**Hand-over after visit: microscope slide box**

The histology lab wants a 100-place slide storage box with a hinged lid. Technicians file rinsed slides at the bench, flick through them like index cards, then store the boxes. We plan 30,000 a year.

**Slides**
- 75 to 76.2 x 25 to 26 x 1 to 1.2 mm. Each place takes one, or two together; 200 weigh about 1 kg.
- A single 1 mm slide must tip in its place so that its upper edge travels at least 20 mm.
- The lid must never touch a slide, however it leans.
- All slides must come out together, still in order.
- Slides go in wet. The box must hold 20 ml of run-off clear of them.

**Box**
- Shut: at most 270 x 95 x 100 mm. Empty: at most 350 g.
- Contents visible with the lid shut, and covered against dust. No seal needed.
- Lid opens with 2 N or less at its edge and stays open unaided. Benches back onto a wall, so it may reach at most 60 mm behind the box.
- The open lid must survive a 10 N push at its far edge.
- Full boxes stack three high without sliding.
- Storage from -80 to 80 °C. Water, detergent and 70% ethanol. No autoclave.
- Comes apart for washing without tools.

**Maker**
A general labware firm: injection moulding, thermoforming, machining, sheet metal, welding and printing in house, with the usual suppliers of sheet, wire, foam, springs and fasteners.

The designer's answer:

**Fitting a hundred places on the shelf**

A place must take two 1.2 mm slides, so its gap must exceed 2.4 mm. I choose 2.9 mm and a 1.5 mm divider, a pitch of 4.4 mm. One row of 100 would be 440 mm long, against 270 allowed. Two rows with the slides on their long edges need more than 152 mm of width, against 95. Two rows of 50 on the short edges take 220 mm by about 72 mm, so the slides stand on end.

Height then adds up from the bench: 1.8 mm feet, 2 mm box floor, 3 mm for the slide carrier, 76.2 mm of slide, 3.3 mm of air, a 2 mm lid and 1.2 mm stacking lugs. That makes 89.5 mm.

**Letting slides tip like cards**

Each slide is held only at its lower corners, between short fins. It leans until its foot meets one fin and its face meets the top of the next. With 11.5 mm fins, a 1 mm slide crosses about 2 mm in 11 mm of height, or 10.4°. Its top edge travels 2 x 75 x sin 10.4° less 1.9 mm of foot movement, about 25 mm. Fins 15 mm high would steady the slides more but cut this to about 19 mm, below the target.

The ends need care, because a leaning slide reaches about 13 mm sideways at its top. The lid's front wall therefore stands about 1 mm ahead of the furthest slide. Foremost fins 14.5 mm high would allow a lid 3 mm shorter, but in a 2.9 mm place they would hold the first slide's travel to about 16 mm.

The tray's end walls are twice as high as the fins, so a slide beside them tips less: about 18 mm in a 2.9 mm place. The end places are therefore 3.5 mm wide. The tightest are at the rear, where the box wall is 65.5 mm high and props the last slides. Even with the tray pushed back, a slide there leans 5.1° one way and 12.9° the other. Its top edge travels 75 x (sin 5.1° + sin 12.9°) less 2.5 mm of foot movement, about 21 mm. The outside of the lid's rear wall is set about 3.3 mm behind the tub's rim, to clear the slides that lean there.

**Wet slides, and all of them out at once**

Fins moulded into the box itself would save a piece, but the slides would stand in their own run-off and come out one by one. A separate tray solves the first, and the second once it has grips within reach when full. It stands on 1.5 mm feet, and the space under it holds 225 x 72 x 1.5 mm, about 24 ml. Each trough has a 6.6 mm lane between its fins, opened by five drains 5.5 mm wide. The ties between drains lie in line with fins, so every place drains.

The tray has 0.4 mm of play a side across and about 0.7 mm lengthwise. Its two ends are alike, so it may go in either way round; a longer rim at one end would let a reversed tray bring the front slides against the lid. It is lifted by its hollow centre wall, 11 mm wide at the top.

**A sloping tub and a deep lid**

The tub's rim falls 7.5°, from 65.5 mm at the rear to 34 mm at the front. The high rear supports slides; the low front leaves them open to the fingers. A flange runs forward from the front wall to seat the lid, and turns down into a 6 mm lip.

The lid's skirt laps the sides and the lip by 6 mm. Its play is 0.3 mm a side at the rear rim and grows to about 1 mm at the front, as the two drafts part. Its inner step has 0.3 mm of relief at the rear, so it seats on the flange first.

**A hinge without extra pieces**

A moulded film hinge needs a plastic such as polypropylene, which is too cloudy for this lid. A steel rod adds a piece and long bores. I use two short pins on the tub and holes in two ears of the lid.

The pins are 7.5 mm in 7.8 mm holes and stand 1.1 mm into the ears. One ear is hooked on; the other springs over a sloping lead-in on its pin. I estimate 10 N and 0.7% strain, to be tested. The same movement takes the lid off for washing.

At 95° the lower edge of the lid's rear wall lies flat on the back of the tub. Folding the lid right over would need far more than 60 mm behind. The lid weighs about 1 N, with its centre of mass some 115 mm ahead of the pivot and 22 mm above it, so it passes balance near 79° and rests open. Arches of 23.3 mm radius in the skirt clear the tub's rear corners, which lie 22.9 mm from the axis.

This stop is short: about 18.3 mm from the pivot, against 229 mm to the lid's edge. A 10 N push puts about 125 N on the stop and 68 N on each pin. The ears are therefore 2.5 mm thick where the skirt is 2 mm, and the pins' loaded front faces are left whole.

**Plastics and tooling**

At 30,000 a year, all three pieces are injection moulded. Thermoforming could make a plain lid, but not fins 1.5 mm thick with 2.9 mm between them.

- **Tub, white ABS.** It parts along the sloping rim. Two side slides form the pins, which are hollow to avoid sink marks. The gate is on the rear rim, under the lid's lap, so only the feet stand out from the floor.
- **Tray, white ABS.** It is a straight pull. The centre wall is cored from below, and the gate is on the rim at one end.
- **Lid, SAN.** This is clear and stiff, and the ears need only a small strain. The tool is polished, with a gate in the middle of the top and two side pins for the holes.

Nothing is bought in; the slides are the user's.

**Stacking**

L-shaped feet drop inside L-shaped lugs on the lid below, with 0.3 mm of play a side. The feet are 0.6 mm taller than the lugs and the gate stub, so only the corners bear. Two full boxes weigh 26 N, or 6.5 N a foot, about 2 mm inside the lid's side wall. Over 9 mm of 2 mm plate that is 13 N·mm / 6 mm³, about 2 MPa. If the rear of the lid settles under the stack, its step lands on the rim within 0.3 mm.

**Order of assembly**

1. Trim the gates and inspect the mouldings.
2. Set the tub down and drop in the tray, either way round.
3. Hook one ear of the lid on its pin and press the other down over its lead-in.
4. Swing the lid to its stop, then shut it.

**Check against the brief**

- **100 places, one or two slides each:** met; two 1.2 mm slides leave 0.5 mm, and a 26 mm width leaves 0.6 mm.
- **20 mm of tipping:** about 21 mm or more in every place, by layout. An end gap about 0.15 mm too narrow would use up that margin, so the end places are to be measured on the first mouldings before release.
- **Lid clear of leaning slides:** about 0.5 mm at the tightest place, by layout, whichever way round the tray goes in; to be tested over the whole swing.
- **All slides out together:** missed. The tray lifts out, but has no handle. Single slides must be tipped apart to reach the centre wall; among pairs, one place in each row must be emptied first. The tray needs a grip at each end, within reach when every place is full. Its shape and size are to be worked out around the leaning slides, the high rear wall and the lid; 270 - 248 = 22 mm of length is free.
- **20 ml of run-off:** met, about 24 ml on a level bench.
- **Shut size:** met, 248 x 85 x 90 mm against 270 x 95 x 100 mm.
- **Empty mass:** met, 307 g of the 350 g allowed.
- **Visible contents:** met by the clear lid.
- **Dust cover:** met as a loose cover. It is weakest at the rear, where the lid hangs only 0.8 mm below the rim.
- **Opening force:** met, about 1 N x 115 / 229 = 0.5 N, where 2 N is allowed.
- **Stays open:** met, 16° past balance.
- **Room behind:** met, 43 mm of 60 mm.
- **10 N push on the open lid:** to be tested. I estimate that the ears break near 40 N. An unheld box tips first, below 1 N empty and at about 5 N full. That fall stays open: the lid must be tried in it too, and the lab asked whether a hand holds the box.
- **Three-high stack:** low stress and located feet; to be tested.
- **-80 to 80 °C, water, detergent and 70% ethanol:** to be tested, above all knocks to the cold lid and a full stack left at 80 °C.
- **Apart without tools:** to be tested; the ear's force and strain are estimates.
- **30,000 a year:** met by the process, with one tool for each piece; even at two minutes a shot, that is 1,000 hours a year on each.

The model that follows doesn't have these grips yet and can't be released without them. Lid clearance, size and mass must then be worked out again, and a printed tray lifted out with 200 slides in it.

design.py (build123d, millimetres) builds the pieces and their assembly, and ends with product, the parts list, where each made piece names the folder of its shop programs. Its other words: bodies: what moves as one, the first standing still; joins: how the copies of a body hold; joints: a tree, each at 0 in the pose drawn; after: joints that move first; holds_by: the pair that keeps a setting, or hand, or load; stops: copies that meet at the end of a range; order: each copy with the way it comes from, and how far; show: about six seconds of the product at work; comes_out: pulls right out; prop: only held or worked on; carries: the load of its use; yearly: how many are made in a year; spec: the ratings, loads, sizes and flows of such a product; turn: leaves its place by turning.

FILE: design.py
from math import radians, sqrt, tan

from build123d import *


# Base and lid share one frame: x forward from the rear wall, z up from the underside of the floor.
WALL = 2
DRAFT = 0.6
TAPER = tan(radians(DRAFT))
CORNER_R = 2
EDGE_R, INNER_R = 0.8, 0.5
PLAY = 0.3  # a side at the skirt and the feet, on the diameter at the pins
PAD_DRAFT = 3  # on lugs, feet, drains and sprues

# Base
LENGTH, WIDTH = 229, 77  # at the floor
FRONT_DRAFT, CORE_DRAFT = 2, 1
RIM_Z, RIM_SLOPE = 65.5, 7.5  # the rim falls from the rear wall to the flange
FLANGE_X, LIP_DEPTH, LIP_TAPER = 241, 6, 0.1
PIVOT_X, PIVOT_Z = 14.5, 48.5
PIN_D, PIN_BORE = 7.5, 4.7
PIN_END = 40.8  # from the middle
SHOULDER_D, SHOULDER_END = 9, 39.45  # stiffens the pin's root and centres the lid
PIN_RAMP = 30  # lead-in on the top of each pin; its front, which takes the load of the open stop, is whole
FOOT_H = 1.8  # higher than the lugs and the gate of a lid below, so that a stack bears on its corners only

# Lid
TOP_Z = 86.5
TOP_REAR = -3.8
TOP_WIDTH, TOP_R = 77.5, 1.5
BOW_R, BOW_X, BOW_Z = 200, 241.8, 30  # the front wall's arc and its foremost point
SKIRT_DEPTH, STEP_R = 6, 1.2
STEP_RELIEF = 0.3  # the step clears the rim by so much at the rear, so that the lid seats on the flange
OPEN = 95  # the rear wall's whole edge lies flat on the back of the base at this angle
ROOT_R = 2.6  # where that edge runs into the ears, which bend there as they snap on
ARCH_R = 23.3  # room for the base's rear corners as the lid swings
EAR_TIP, EAR_END, EAR_R = (10.5, 37), 48, 9
EAR_STEP = 0.5  # the ears are thicker than the skirt, for the load of the open stop
HOLE_D = PIN_D + PLAY
LUG_X, LUG_SPAN, LUG_LEG, LUG_W, LUG_H = 114.5, (229, 74), 9.5, 1.2, 1.2
LID_GATE_X, LID_GATE_D, SLUG_D, SLUG_H = 120, 7.5, 2, 0.5
EJECTOR, EJECTOR_SPAN, EJECTOR_DEPTH = (9, 5), (218, 66), 0.2

# Tray, about the middle of its underside; for slides to ISO 8037-1, 76.2 x 26 x 1.2 at most
TRAY_W, TRAY_H, TRAY_WALL, TRAY_R = 72.2, 25, 1.8, 1
TRAY_X = 114.7  # in the base, with about 0.5 of play all round; both ends are alike, so the tray fits either way round
TRAY_FLOOR, TRAY_FOOT_H, TRAY_FOOT_SPAN = 1.5, 1.5, (218, 65)  # the feet hold the floor clear of the drips in the base
TROUGH_W, TROUGH_Y = 26.6, 19.2
SLOTS, PITCH = 50, 4.4
END_ROOM = 0.6  # the end slots are so much wider, as a slide tips less against the tray's high end walls
FIN_T, FIN_H, FIN_REACH, FIN_SLOPE = 1.5, 11.5, 10, 4
FIN_R, FIN_EDGE_R = 5.5, 0.55  # shoulder and edges lead the slide in
DRAINS, DRAIN_W, TIE_W = 5, 5.5, 3  # each lane is open under every slot; the ties lie in line with fins

SLIDE, SLIDE_SLOT = (1, 25, 75), 18  # slots count from the front
LEAN, ROCK_Z = 10.4, 5.3  # it rocks between the fins about a line so far above its foot

SKIRT_IN = WIDTH / 2 + RIM_Z * TAPER + PLAY  # half the width inside the skirt, at the rim's rear end
TROUGH_L = SLOTS * PITCH - FIN_T + 2 * END_ROOM
TRAY_L = TROUGH_L + 2 * TRAY_WALL  # at the floor
ON_FLOOR = (Align.CENTER, Align.CENTER, Align.MIN)
BLANK_H = 100  # drafted blanks are drawn so high and cut to shape


def rim(x, above=0):
    """The point of the base's sloping rim at x, or one so far above it."""
    return x, RIM_Z - x * tan(radians(RIM_SLOPE)) + above


def under_rim(above=0, relief=0):
    """Side view of all that lies under the rim, or under a line above it; a relief raises the line's rear end about the flange."""
    rear, front = (rim(x, above + relief * (1 - x / FLANGE_X)) for x in (-LENGTH / 4, LENGTH * 5 / 4))
    return Polygon((rear[0], -BLANK_H), (front[0], -BLANK_H), front, rear, align=None, mode=Mode.PRIVATE)


def tub(inset, angle):
    """The outside of the base, or with an inset the room in it; the side and rear walls thin to that thickness at the rim's highest point."""
    root = inset + RIM_Z * (tan(radians(angle)) - TAPER)
    with BuildPart() as body:
        with Locations(((LENGTH + root - inset) / 2, 0, inset)):
            Box(LENGTH - root - inset, WIDTH - 2 * root, BLANK_H, align=ON_FLOOR)
        draft(body.faces().sort_by(Axis.X)[-1], Plane.XY, -FRONT_DRAFT)
        draft([body.faces().sort_by(Axis.X)[0], *body.faces().filter_by(Axis.Y)], Plane.XY, -angle)
        fillet(body.edges().group_by(Axis.Z)[1], EDGE_R if inset else CORNER_R)
        fillet(body.edges().group_by(Axis.Z)[0], INNER_R if inset else EDGE_R)
    return body.part


def corner_ribs(length, width, height):
    """Four L-shaped ribs on z = 0, as lugs or feet."""
    with BuildPart() as ribs:
        with BuildSketch():
            Rectangle(length, width)
            Rectangle(length - 2 * LUG_W, width - 2 * LUG_W, mode=Mode.SUBTRACT)
            Rectangle(length - 2 * LUG_LEG, width, mode=Mode.SUBTRACT)
            Rectangle(length, width - 2 * LUG_LEG, mode=Mode.SUBTRACT)
        extrude(amount=height, taper=PAD_DRAFT)
    return ribs.part


def pivot_plane(y):
    """The plane across the pivot on the -y side, so far from the middle, looking outward."""
    return Plane((PIVOT_X, -y, PIVOT_Z), x_dir=(1, 0, 0), z_dir=(0, -1, 0))


def make_base():
    lip_z = rim(FLANGE_X, -LIP_DEPTH)[1]
    # Flange and its turned-down lip, open at the ends
    with BuildPart() as flange:
        with BuildSketch(Plane.XZ):
            Polygon(rim(LENGTH - WALL), rim(LENGTH - WALL, -WALL), rim(FLANGE_X - WALL, -WALL), (FLANGE_X - WALL + LIP_TAPER, lip_z),
                    (FLANGE_X - LIP_TAPER, lip_z), rim(FLANGE_X), align=None)
        extrude(amount=WIDTH / 2, both=True)
        draft(flange.faces().filter_by(Axis.Y), Plane.XY, -DRAFT)
        fillet(flange.faces().sort_by(Axis.X)[-1].edges().sort_by(SortBy.LENGTH)[:2], EDGE_R)
        x, z = rim(FLANGE_X - WALL, -WALL)
        fillet(flange.edges().sort_by_distance((x, 0, z))[0], INNER_R)
    # Hollow pivot pin, whose sloping top spreads the lid's ear
    with BuildPart() as pin:
        for d, end in ((SHOULDER_D, SHOULDER_END), (PIN_D, PIN_END)):
            with BuildSketch(pivot_plane(WIDTH / 2)):
                Circle(d / 2)
                Circle(PIN_BORE / 2, mode=Mode.SUBTRACT)
            extrude(amount=end - WIDTH / 2)
        split(bisect_by=Plane((PIVOT_X, PLAY - SKIRT_IN, PIVOT_Z + PIN_D / 2), z_dir=Vector(0, 1, 0).rotate(Axis.X, -PIN_RAMP)))
    with BuildPart() as base:
        add(tub(0, DRAFT))
        with BuildSketch(Plane.XZ):
            add(under_rim())
        extrude(amount=WIDTH, both=True, mode=Mode.INTERSECT)
        add(flange.part)
        add(tub(WALL, CORE_DRAFT), mode=Mode.SUBTRACT)
        add([pin.part, pin.part.mirror(Plane.XZ)])
        # Feet that nest in the lugs of a lid below
        with Locations((LUG_X, 0, 0)):
            add(corner_ribs(*(span - 2 * (LUG_W + PLAY) for span in LUG_SPAN), -FOOT_H))
    return base.part


def hood(inset):
    """The outside of the lid above its skirt, or with an inset the room in it."""
    top, rear, radius = TOP_Z - inset, TOP_REAR + inset, BOW_R - inset
    low = BOW_Z + 2

    def bow(z):
        return BOW_X - BOW_R + sqrt(radius**2 - (z - BOW_Z) ** 2), z

    with BuildPart() as body:
        with BuildSketch(Plane.XZ):
            with BuildLine():
                Polyline(bow(top), (rear, top), (rear - (top - low) * TAPER, low), bow(low))
                RadiusArc(bow(top), bow(low), radius)
            make_face()
        extrude(amount=TOP_WIDTH / 2 - inset, both=True)
        draft(body.faces().filter_by(Axis.Y), Plane.XY.offset(top), DRAFT)
        fillet(body.edges() - body.faces().sort_by(Axis.Z)[0].edges(), INNER_R if inset else TOP_R)
    return body.part


def collar(outset):
    """The room inside the skirt, which is open at the rear, or with an outset the skirt's outside."""
    with BuildPart() as body:
        with BuildSketch(Plane.XY.offset(RIM_Z)):
            Rectangle(2 * (FLANGE_X + outset) + PLAY, 2 * (SKIRT_IN + outset))
        extrude(amount=BLANK_H / 2, both=True)
        draft(body.faces().filter_by(Axis.Z, reverse=True), Plane.XY.offset(RIM_Z), DRAFT)
        fillet(body.edges().group_by(Axis.Z)[1], EDGE_R + outset)
        with BuildSketch(Plane.XZ):
            add(under_rim(outset, STEP_RELIEF))
            with Locations((PIVOT_X, PIVOT_Z)):
                Circle(ARCH_R + outset)
        extrude(amount=WIDTH, both=True, mode=Mode.INTERSECT)
        step = Shell([face for face in body.faces() if face.normal_at().Z > 0.5])
        fillet([edge for edge in step.edges() if sum(edge in face.edges() for face in step.faces()) == 1], STEP_R if outset else INNER_R)
    return body.part


def under_skirt():
    """Side view of all that lies under the lid's lower edge and its ears."""
    with BuildSketch() as side:
        add(under_rim(-SKIRT_DEPTH))
        with BuildSketch(mode=Mode.SUBTRACT) as ear:
            Polygon(rim(TOP_REAR, -SKIRT_DEPTH), EAR_TIP, rim(EAR_END, -SKIRT_DEPTH), align=None)
            fillet(ear.vertices().sort_by(Axis.Y)[0], EAR_R)
    return side.sketch


def rear_plane(inset):
    """The outside of the lid's rear wall, or with an inset its inside, looking forward."""
    return Plane((TOP_REAR + inset, 0, TOP_Z - inset), z_dir=(1, 0, -TAPER))


def rear_opening():
    """The opening between the ears. Its top is the open stop: the back of the base, turned with the lid to where it is shut."""
    with BuildPart() as opening:
        with Locations(Pos(PIVOT_X, 0, PIVOT_Z) * Rot(Y=OPEN - 90 - DRAFT) * Pos(Z=PIVOT_X + PIVOT_Z * TAPER)):
            Box(BLANK_H, 2 * SKIRT_IN, ARCH_R, align=(Align.MAX, Align.CENTER, Align.MAX))
        draft(opening.faces().filter_by(Axis.Y), Plane.XY.offset(RIM_Z), DRAFT)
        fillet(opening.faces().sort_by(Axis.Z)[-1].edges().filter_by(Axis.Y, reverse=True), ROOT_R)
    return opening.part


def skirt_room():
    """The room that the base takes in the lid, and the opening behind it."""
    return split(collar(0), rear_plane(WALL), mode=Mode.PRIVATE) + rear_opening()


def make_lid():
    with BuildPart() as ears:
        add(collar(WALL + EAR_STEP))
        with BuildSketch(Plane.XZ):
            add(under_rim(-SKIRT_DEPTH))
        extrude(amount=WIDTH, both=True, mode=Mode.INTERSECT)
    with BuildPart() as lid:
        # Skirt with its rounded step and arches, ending flush with the rear wall
        add([collar(WALL), ears.part])
        split(bisect_by=rear_plane(0))
        add(hood(0))
        add([hood(WALL), skirt_room()], mode=Mode.SUBTRACT)
        with BuildSketch(Plane.XZ):
            add(under_skirt())
        extrude(amount=WIDTH, both=True, mode=Mode.SUBTRACT)
        # Pivot holes
        with BuildSketch(pivot_plane(0)):
            Circle(HOLE_D / 2)
        extrude(amount=WIDTH, both=True, mode=Mode.SUBTRACT)
        # Stacking lugs, and the ejectors' marks under them
        with Locations((LUG_X, 0, TOP_Z)):
            add(corner_ribs(*LUG_SPAN, LUG_H))
        with BuildSketch(Plane.XY.offset(TOP_Z - WALL)):
            with Locations((LUG_X, 0)), GridLocations(*EJECTOR_SPAN, 2, 2):
                Rectangle(*EJECTOR)
        extrude(amount=EJECTOR_DEPTH, taper=PAD_DRAFT, mode=Mode.SUBTRACT)
        # Stub of the sprue, and the cold-slug pip under it
        for z, d, height in ((TOP_Z, LID_GATE_D, LUG_H), (TOP_Z - WALL, SLUG_D, -SLUG_H)):
            with BuildSketch(Plane.XY.offset(z)):
                with Locations((LID_GATE_X, 0)):
                    Circle(d / 2)
            extrude(amount=height, taper=PAD_DRAFT)
    return lid.part


def fin_pair(height):
    """Two fins that face each other across a trough, on z = 0; their backs lie in its walls."""
    back, toe = (TROUGH_W + TRAY_WALL) / 2, TROUGH_W / 2 - FIN_REACH
    with BuildPart() as fins:
        with BuildSketch(Plane.YZ) as outline:
            Polygon((toe, 0), (back, 0), (back, height), (toe + height * tan(radians(FIN_SLOPE)), height), align=None)
            fillet(outline.vertices().group_by(Axis.Y)[-1].sort_by(Axis.X)[0], FIN_R)
        extrude(amount=FIN_T / 2, both=True)
        draft(fins.faces().filter_by(Axis.X), Plane.XY, DRAFT)
        roots = fins.faces().sort_by(Axis.Z)[0].edges() + fins.faces().sort_by(Axis.Y)[-1].edges()
        fillet(fins.faces().sort_by(SortBy.AREA)[-2:].edges() - roots, FIN_EDGE_R)
        mirror(about=Plane.XZ)
    return fins.part


def make_tray():
    drain_pitch = SLOTS * PITCH / DRAINS
    with BuildPart() as tray:
        # Body and rim
        with BuildSketch():
            RectangleRounded(TRAY_L, 2 * (TROUGH_Y + TRAY_WALL) + TROUGH_W, TRAY_R)
        extrude(amount=TRAY_H, taper=-DRAFT)
        fillet(tray.edges().group_by(Axis.Z)[0], EDGE_R)
        with BuildSketch(Plane.XY.offset(TRAY_H)):
            RectangleRounded(TRAY_L + 2 * TRAY_H * TAPER, TRAY_W, TRAY_R)
        extrude(amount=-TRAY_WALL, taper=DRAFT)
        # The centre wall is cored from below
        with BuildSketch():
            RectangleRounded(TROUGH_L, 2 * (TROUGH_Y - TRAY_WALL) - TROUGH_W, TRAY_R)
        extrude(amount=TRAY_H - TRAY_WALL, taper=DRAFT, mode=Mode.SUBTRACT)
        fillet(tray.edges(Select.LAST).group_by(Axis.Z)[-1], INNER_R)
        # Troughs with rounded mouths
        with BuildSketch(Plane.XY.offset(TRAY_FLOOR)):
            with GridLocations(0, 2 * TROUGH_Y, 1, 2):
                RectangleRounded(TROUGH_L, TROUGH_W, EDGE_R)
        extrude(amount=TRAY_H, taper=-DRAFT, mode=Mode.SUBTRACT)
        fillet(tray.edges(Select.LAST).group_by(Axis.Z)[0], INNER_R)
        fillet([edge for wire in tray.faces().sort_by(Axis.Z)[-1].inner_wires() for edge in wire.edges()], EDGE_R)
        # Drains in the lanes between the fins, and feet
        with BuildSketch(Plane.XY.offset(TRAY_FLOOR)):
            with GridLocations(drain_pitch, 2 * TROUGH_Y, DRAINS, 2):
                RectangleRounded(drain_pitch - TIE_W, DRAIN_W, EDGE_R)
        extrude(amount=-TRAY_FLOOR, taper=-PAD_DRAFT, mode=Mode.SUBTRACT)
        add(corner_ribs(*TRAY_FOOT_SPAN, -TRAY_FOOT_H))
        # Fins
        with Locations((0, 0, TRAY_FLOOR)), GridLocations(PITCH, 2 * TROUGH_Y, SLOTS - 1, 2):
            add(fin_pair(FIN_H))
    return tray.part


def make_slide():
    """Microscope slide to ISO 8037-1, about the line on which it rocks."""
    with BuildPart() as slide:
        with Locations((0, 0, -ROCK_Z)):
            Box(*SLIDE, align=ON_FLOOR)
    return slide.part


TRAY_AT = Vector(TRAY_X, 0, FOOT_H + WALL + TRAY_FOOT_H)
SLIDE_AT = TRAY_AT + (((SLOTS + 1) / 2 - SLIDE_SLOT) * PITCH, TROUGH_Y, TRAY_FLOOR + ROCK_Z)

if __name__ == "__main__":
    assembly = Compound(children=[
        Location((0, 0, FOOT_H)) * make_base(),  # Base-1
        Location(TRAY_AT) * make_tray(),  # Tray-1
        Location(SLIDE_AT, (0, -LEAN, 0)) * make_slide(),  # Slide-1
        Location((0, 0, FOOT_H)) * make_lid(),  # Lid-1
    ])

TRAY_LIFT, SLIDE_LIFT = 70, 30
SLIDE_UP = Vector(0, 0, 1).rotate(Axis.Y, -LEAN)
TOP_EDGE = SLIDE_AT + SLIDE_UP * (SLIDE[2] - ROCK_Z)
LABEL = TOP_EDGE - SLIDE_UP * 6
LIP = [FLANGE_X + WALL + PLAY, 0, FOOT_H + rim(FLANGE_X + WALL, -SKIRT_DEPTH)[1]]
# The tray has no handle: slides tipped apart open a V 9 wide here for the fingers; among pairs, one slot is emptied first
CENTRE_WALL = TRAY_AT + (0, TROUGH_W / 2 - TROUGH_Y + TRAY_H * TAPER, TRAY_H - 3)

product = {
    "name": "100-place slide storage box with hinged lid",
    "yearly": 30000,
    "pieces": {
        "Base": {"folder": "base", "material": "ABS", "finish": "#ecebf1 plastic"},
        "Tray": {"folder": "tray", "material": "ABS", "finish": "#ecebf1 plastic"},
        "Lid": {"folder": "lid", "material": "SAN", "finish": "clear"},
        "Slide": {"bought": "microscope slide 75 x 25 x 1", "material": "soda-lime glass", "finish": "clear", "grams": 4.7, "prop": True},
    },
    "bodies": {"base": ["Base-1"], "lid": ["Lid-1"], "tray": ["Tray-1"], "slide": ["Slide-1"]},
    "joins": [["Lid-1", "Base-1", "snap"]],  # the ears snap over the pins and then turn freely; 10 N spreads one to take the lid off
    "joints": [
        {"name": "lid", "type": "hinge", "on": "base", "moves": "lid", "at": [PIVOT_X, 0, FOOT_H + PIVOT_Z], "axis": [0, -1, 0],
         "range": [0, OPEN], "holds_by": "hand"},
        {"name": "tray", "type": "slide", "on": "base", "moves": "tray", "at": TRAY_AT, "axis": [0, 0, 1],
         "range": [0, TRAY_LIFT], "after": {"lid": OPEN}, "comes_out": True, "holds_by": "hand"},
        # The slide lies loose in its slot and has no fixed axis
        {"name": "slide", "type": "turn-slide", "on": "tray", "moves": "slide", "at": SLIDE_AT, "axis": SLIDE_UP, "about": [0, 1, 0],
         "range": {"slide": [0, SLIDE_LIFT], "turn": [0, 2 * LEAN]}, "after": {"lid": OPEN}, "comes_out": True, "holds_by": "hand"},
    ],
    "stops": [
        {"joint": "lid", "at": 0, "between": ["Lid-1", "Base-1"]},
        {"joint": "lid", "at": OPEN, "between": ["Lid-1", "Base-1"]},
        {"joint": "tray", "at": 0, "between": ["Tray-1", "Base-1"]},
        {"joint": "slide.slide", "at": 0, "between": ["Slide-1", "Tray-1"]},
        {"joint": "slide.turn", "at": 0, "between": ["Slide-1", "Tray-1"]},
        {"joint": "slide.turn", "at": 2 * LEAN, "between": ["Slide-1", "Tray-1"]},
    ],
    "order": [
        {"put": ["Base-1"]},
        {"put": ["Tray-1"], "from": [0, 0, 1], "travel": TRAY_LIFT},
        {"put": ["Slide-1"], "from": SLIDE_UP, "travel": TRAY_LIFT},  # the box is sold empty and the user loads it
        {"put": ["Lid-1"], "from": [0, 0, 1], "travel": 50},
    ],
    "show": [
        {"move": {"lid": OPEN}, "seconds": 1.2},
        {"move": {"slide.turn": 2 * LEAN}, "seconds": 0.5},
        {"move": {"slide.turn": 0}, "seconds": 0.5},
        {"move": {"slide.slide": SLIDE_LIFT}, "seconds": 0.6},
        {"move": {"slide.slide": 0}, "seconds": 0.6},
        {"move": {"tray": TRAY_LIFT}, "seconds": 0.9},
        {"move": {"tray": 0}, "seconds": 0.9},
        {"move": {"lid": 0}, "seconds": 1.2},
    ],
    "carries": [{"on": ["Tray-1"], "newtons": 11}, {"on": ["Lid-1"], "newtons": 26}],  # 200 slides; two full boxes stacked on top
    "spec": {
        "size": [248, 85, 90],
        "grams": 307,
        "mates": [["Slide-1", "slide"]],
        "wetted": ["Tray-1", "Base-1"],
        "meets": ["water", "ethanol"],
        "range_c": [-80, 80],  # in storage; not for the autoclave
        "acts": [
            {"act": "swing lid open", "joint": "lid", "from": 0, "to": OPEN, "grip": "Lid-1", "at": LIP, "hold": "Base-1", "by": [["Lid-1", "Base-1"]],
             "curve": [[0, 0.48], [20, 0.42], [40, 0.3], [60, 0.16], [79, 0], [OPEN, -0.14]], "source": "worked"},
            {"act": "slide into slot", "joint": "slide.slide", "from": SLIDE_LIFT, "to": 0, "grip": "Slide-1", "at": LABEL, "hold": "Base-1",
             "by": [["Slide-1", "Tray-1"]], "curve": [[SLIDE_LIFT, -0.046], [0, -0.046]], "source": "worked"},
            {"act": "tip slide forward", "joint": "slide.turn", "from": 0, "to": 2 * LEAN, "grip": "Slide-1", "at": TOP_EDGE, "hold": "Base-1",
             "by": [], "curve": [[0, 0.004], [LEAN, 0], [2 * LEAN, -0.004]], "source": "worked"},
            {"act": "slide from slot", "joint": "slide.slide", "from": 0, "to": SLIDE_LIFT, "grip": "Slide-1", "at": LABEL, "hold": "Base-1",
             "by": [["Slide-1", "Tray-1"]], "curve": [[0, 0.046], [SLIDE_LIFT, 0.046]], "source": "worked"},
            # With the one slide; 100 slides make it 5.6 N, and 200 make it 10.2 N
            {"act": "lift tray out", "joint": "tray", "from": 0, "to": TRAY_LIFT, "grip": "Tray-1", "at": CENTRE_WALL, "hold": "Base-1",
             "by": [["Tray-1", "Base-1"]], "curve": [[0, 1], [TRAY_LIFT, 1]], "source": "worked"},
            {"act": "lower tray in", "joint": "tray", "from": TRAY_LIFT, "to": 0, "grip": "Tray-1", "at": CENTRE_WALL, "hold": "Base-1",
             "by": [["Tray-1", "Base-1"]], "curve": [[TRAY_LIFT, -1], [0, -1]], "source": "worked"},
            {"act": "swing lid shut", "joint": "lid", "from": OPEN, "to": 0, "grip": "Lid-1", "at": LIP, "hold": "Base-1", "by": [["Lid-1", "Base-1"]],
             "curve": [[OPEN, 0.14], [79, 0], [60, -0.16], [40, -0.3], [20, -0.42], [0, -0.48]], "source": "worked"},
            {"act": "lift", "mate": "bench", "grip": "Base-1", "at": [LENGTH / 2, -WIDTH / 2, 20], "from": 0, "to": 100,
             "curve": [[0, 3], [100, 3]], "source": "worked"},
        ],
    },
}
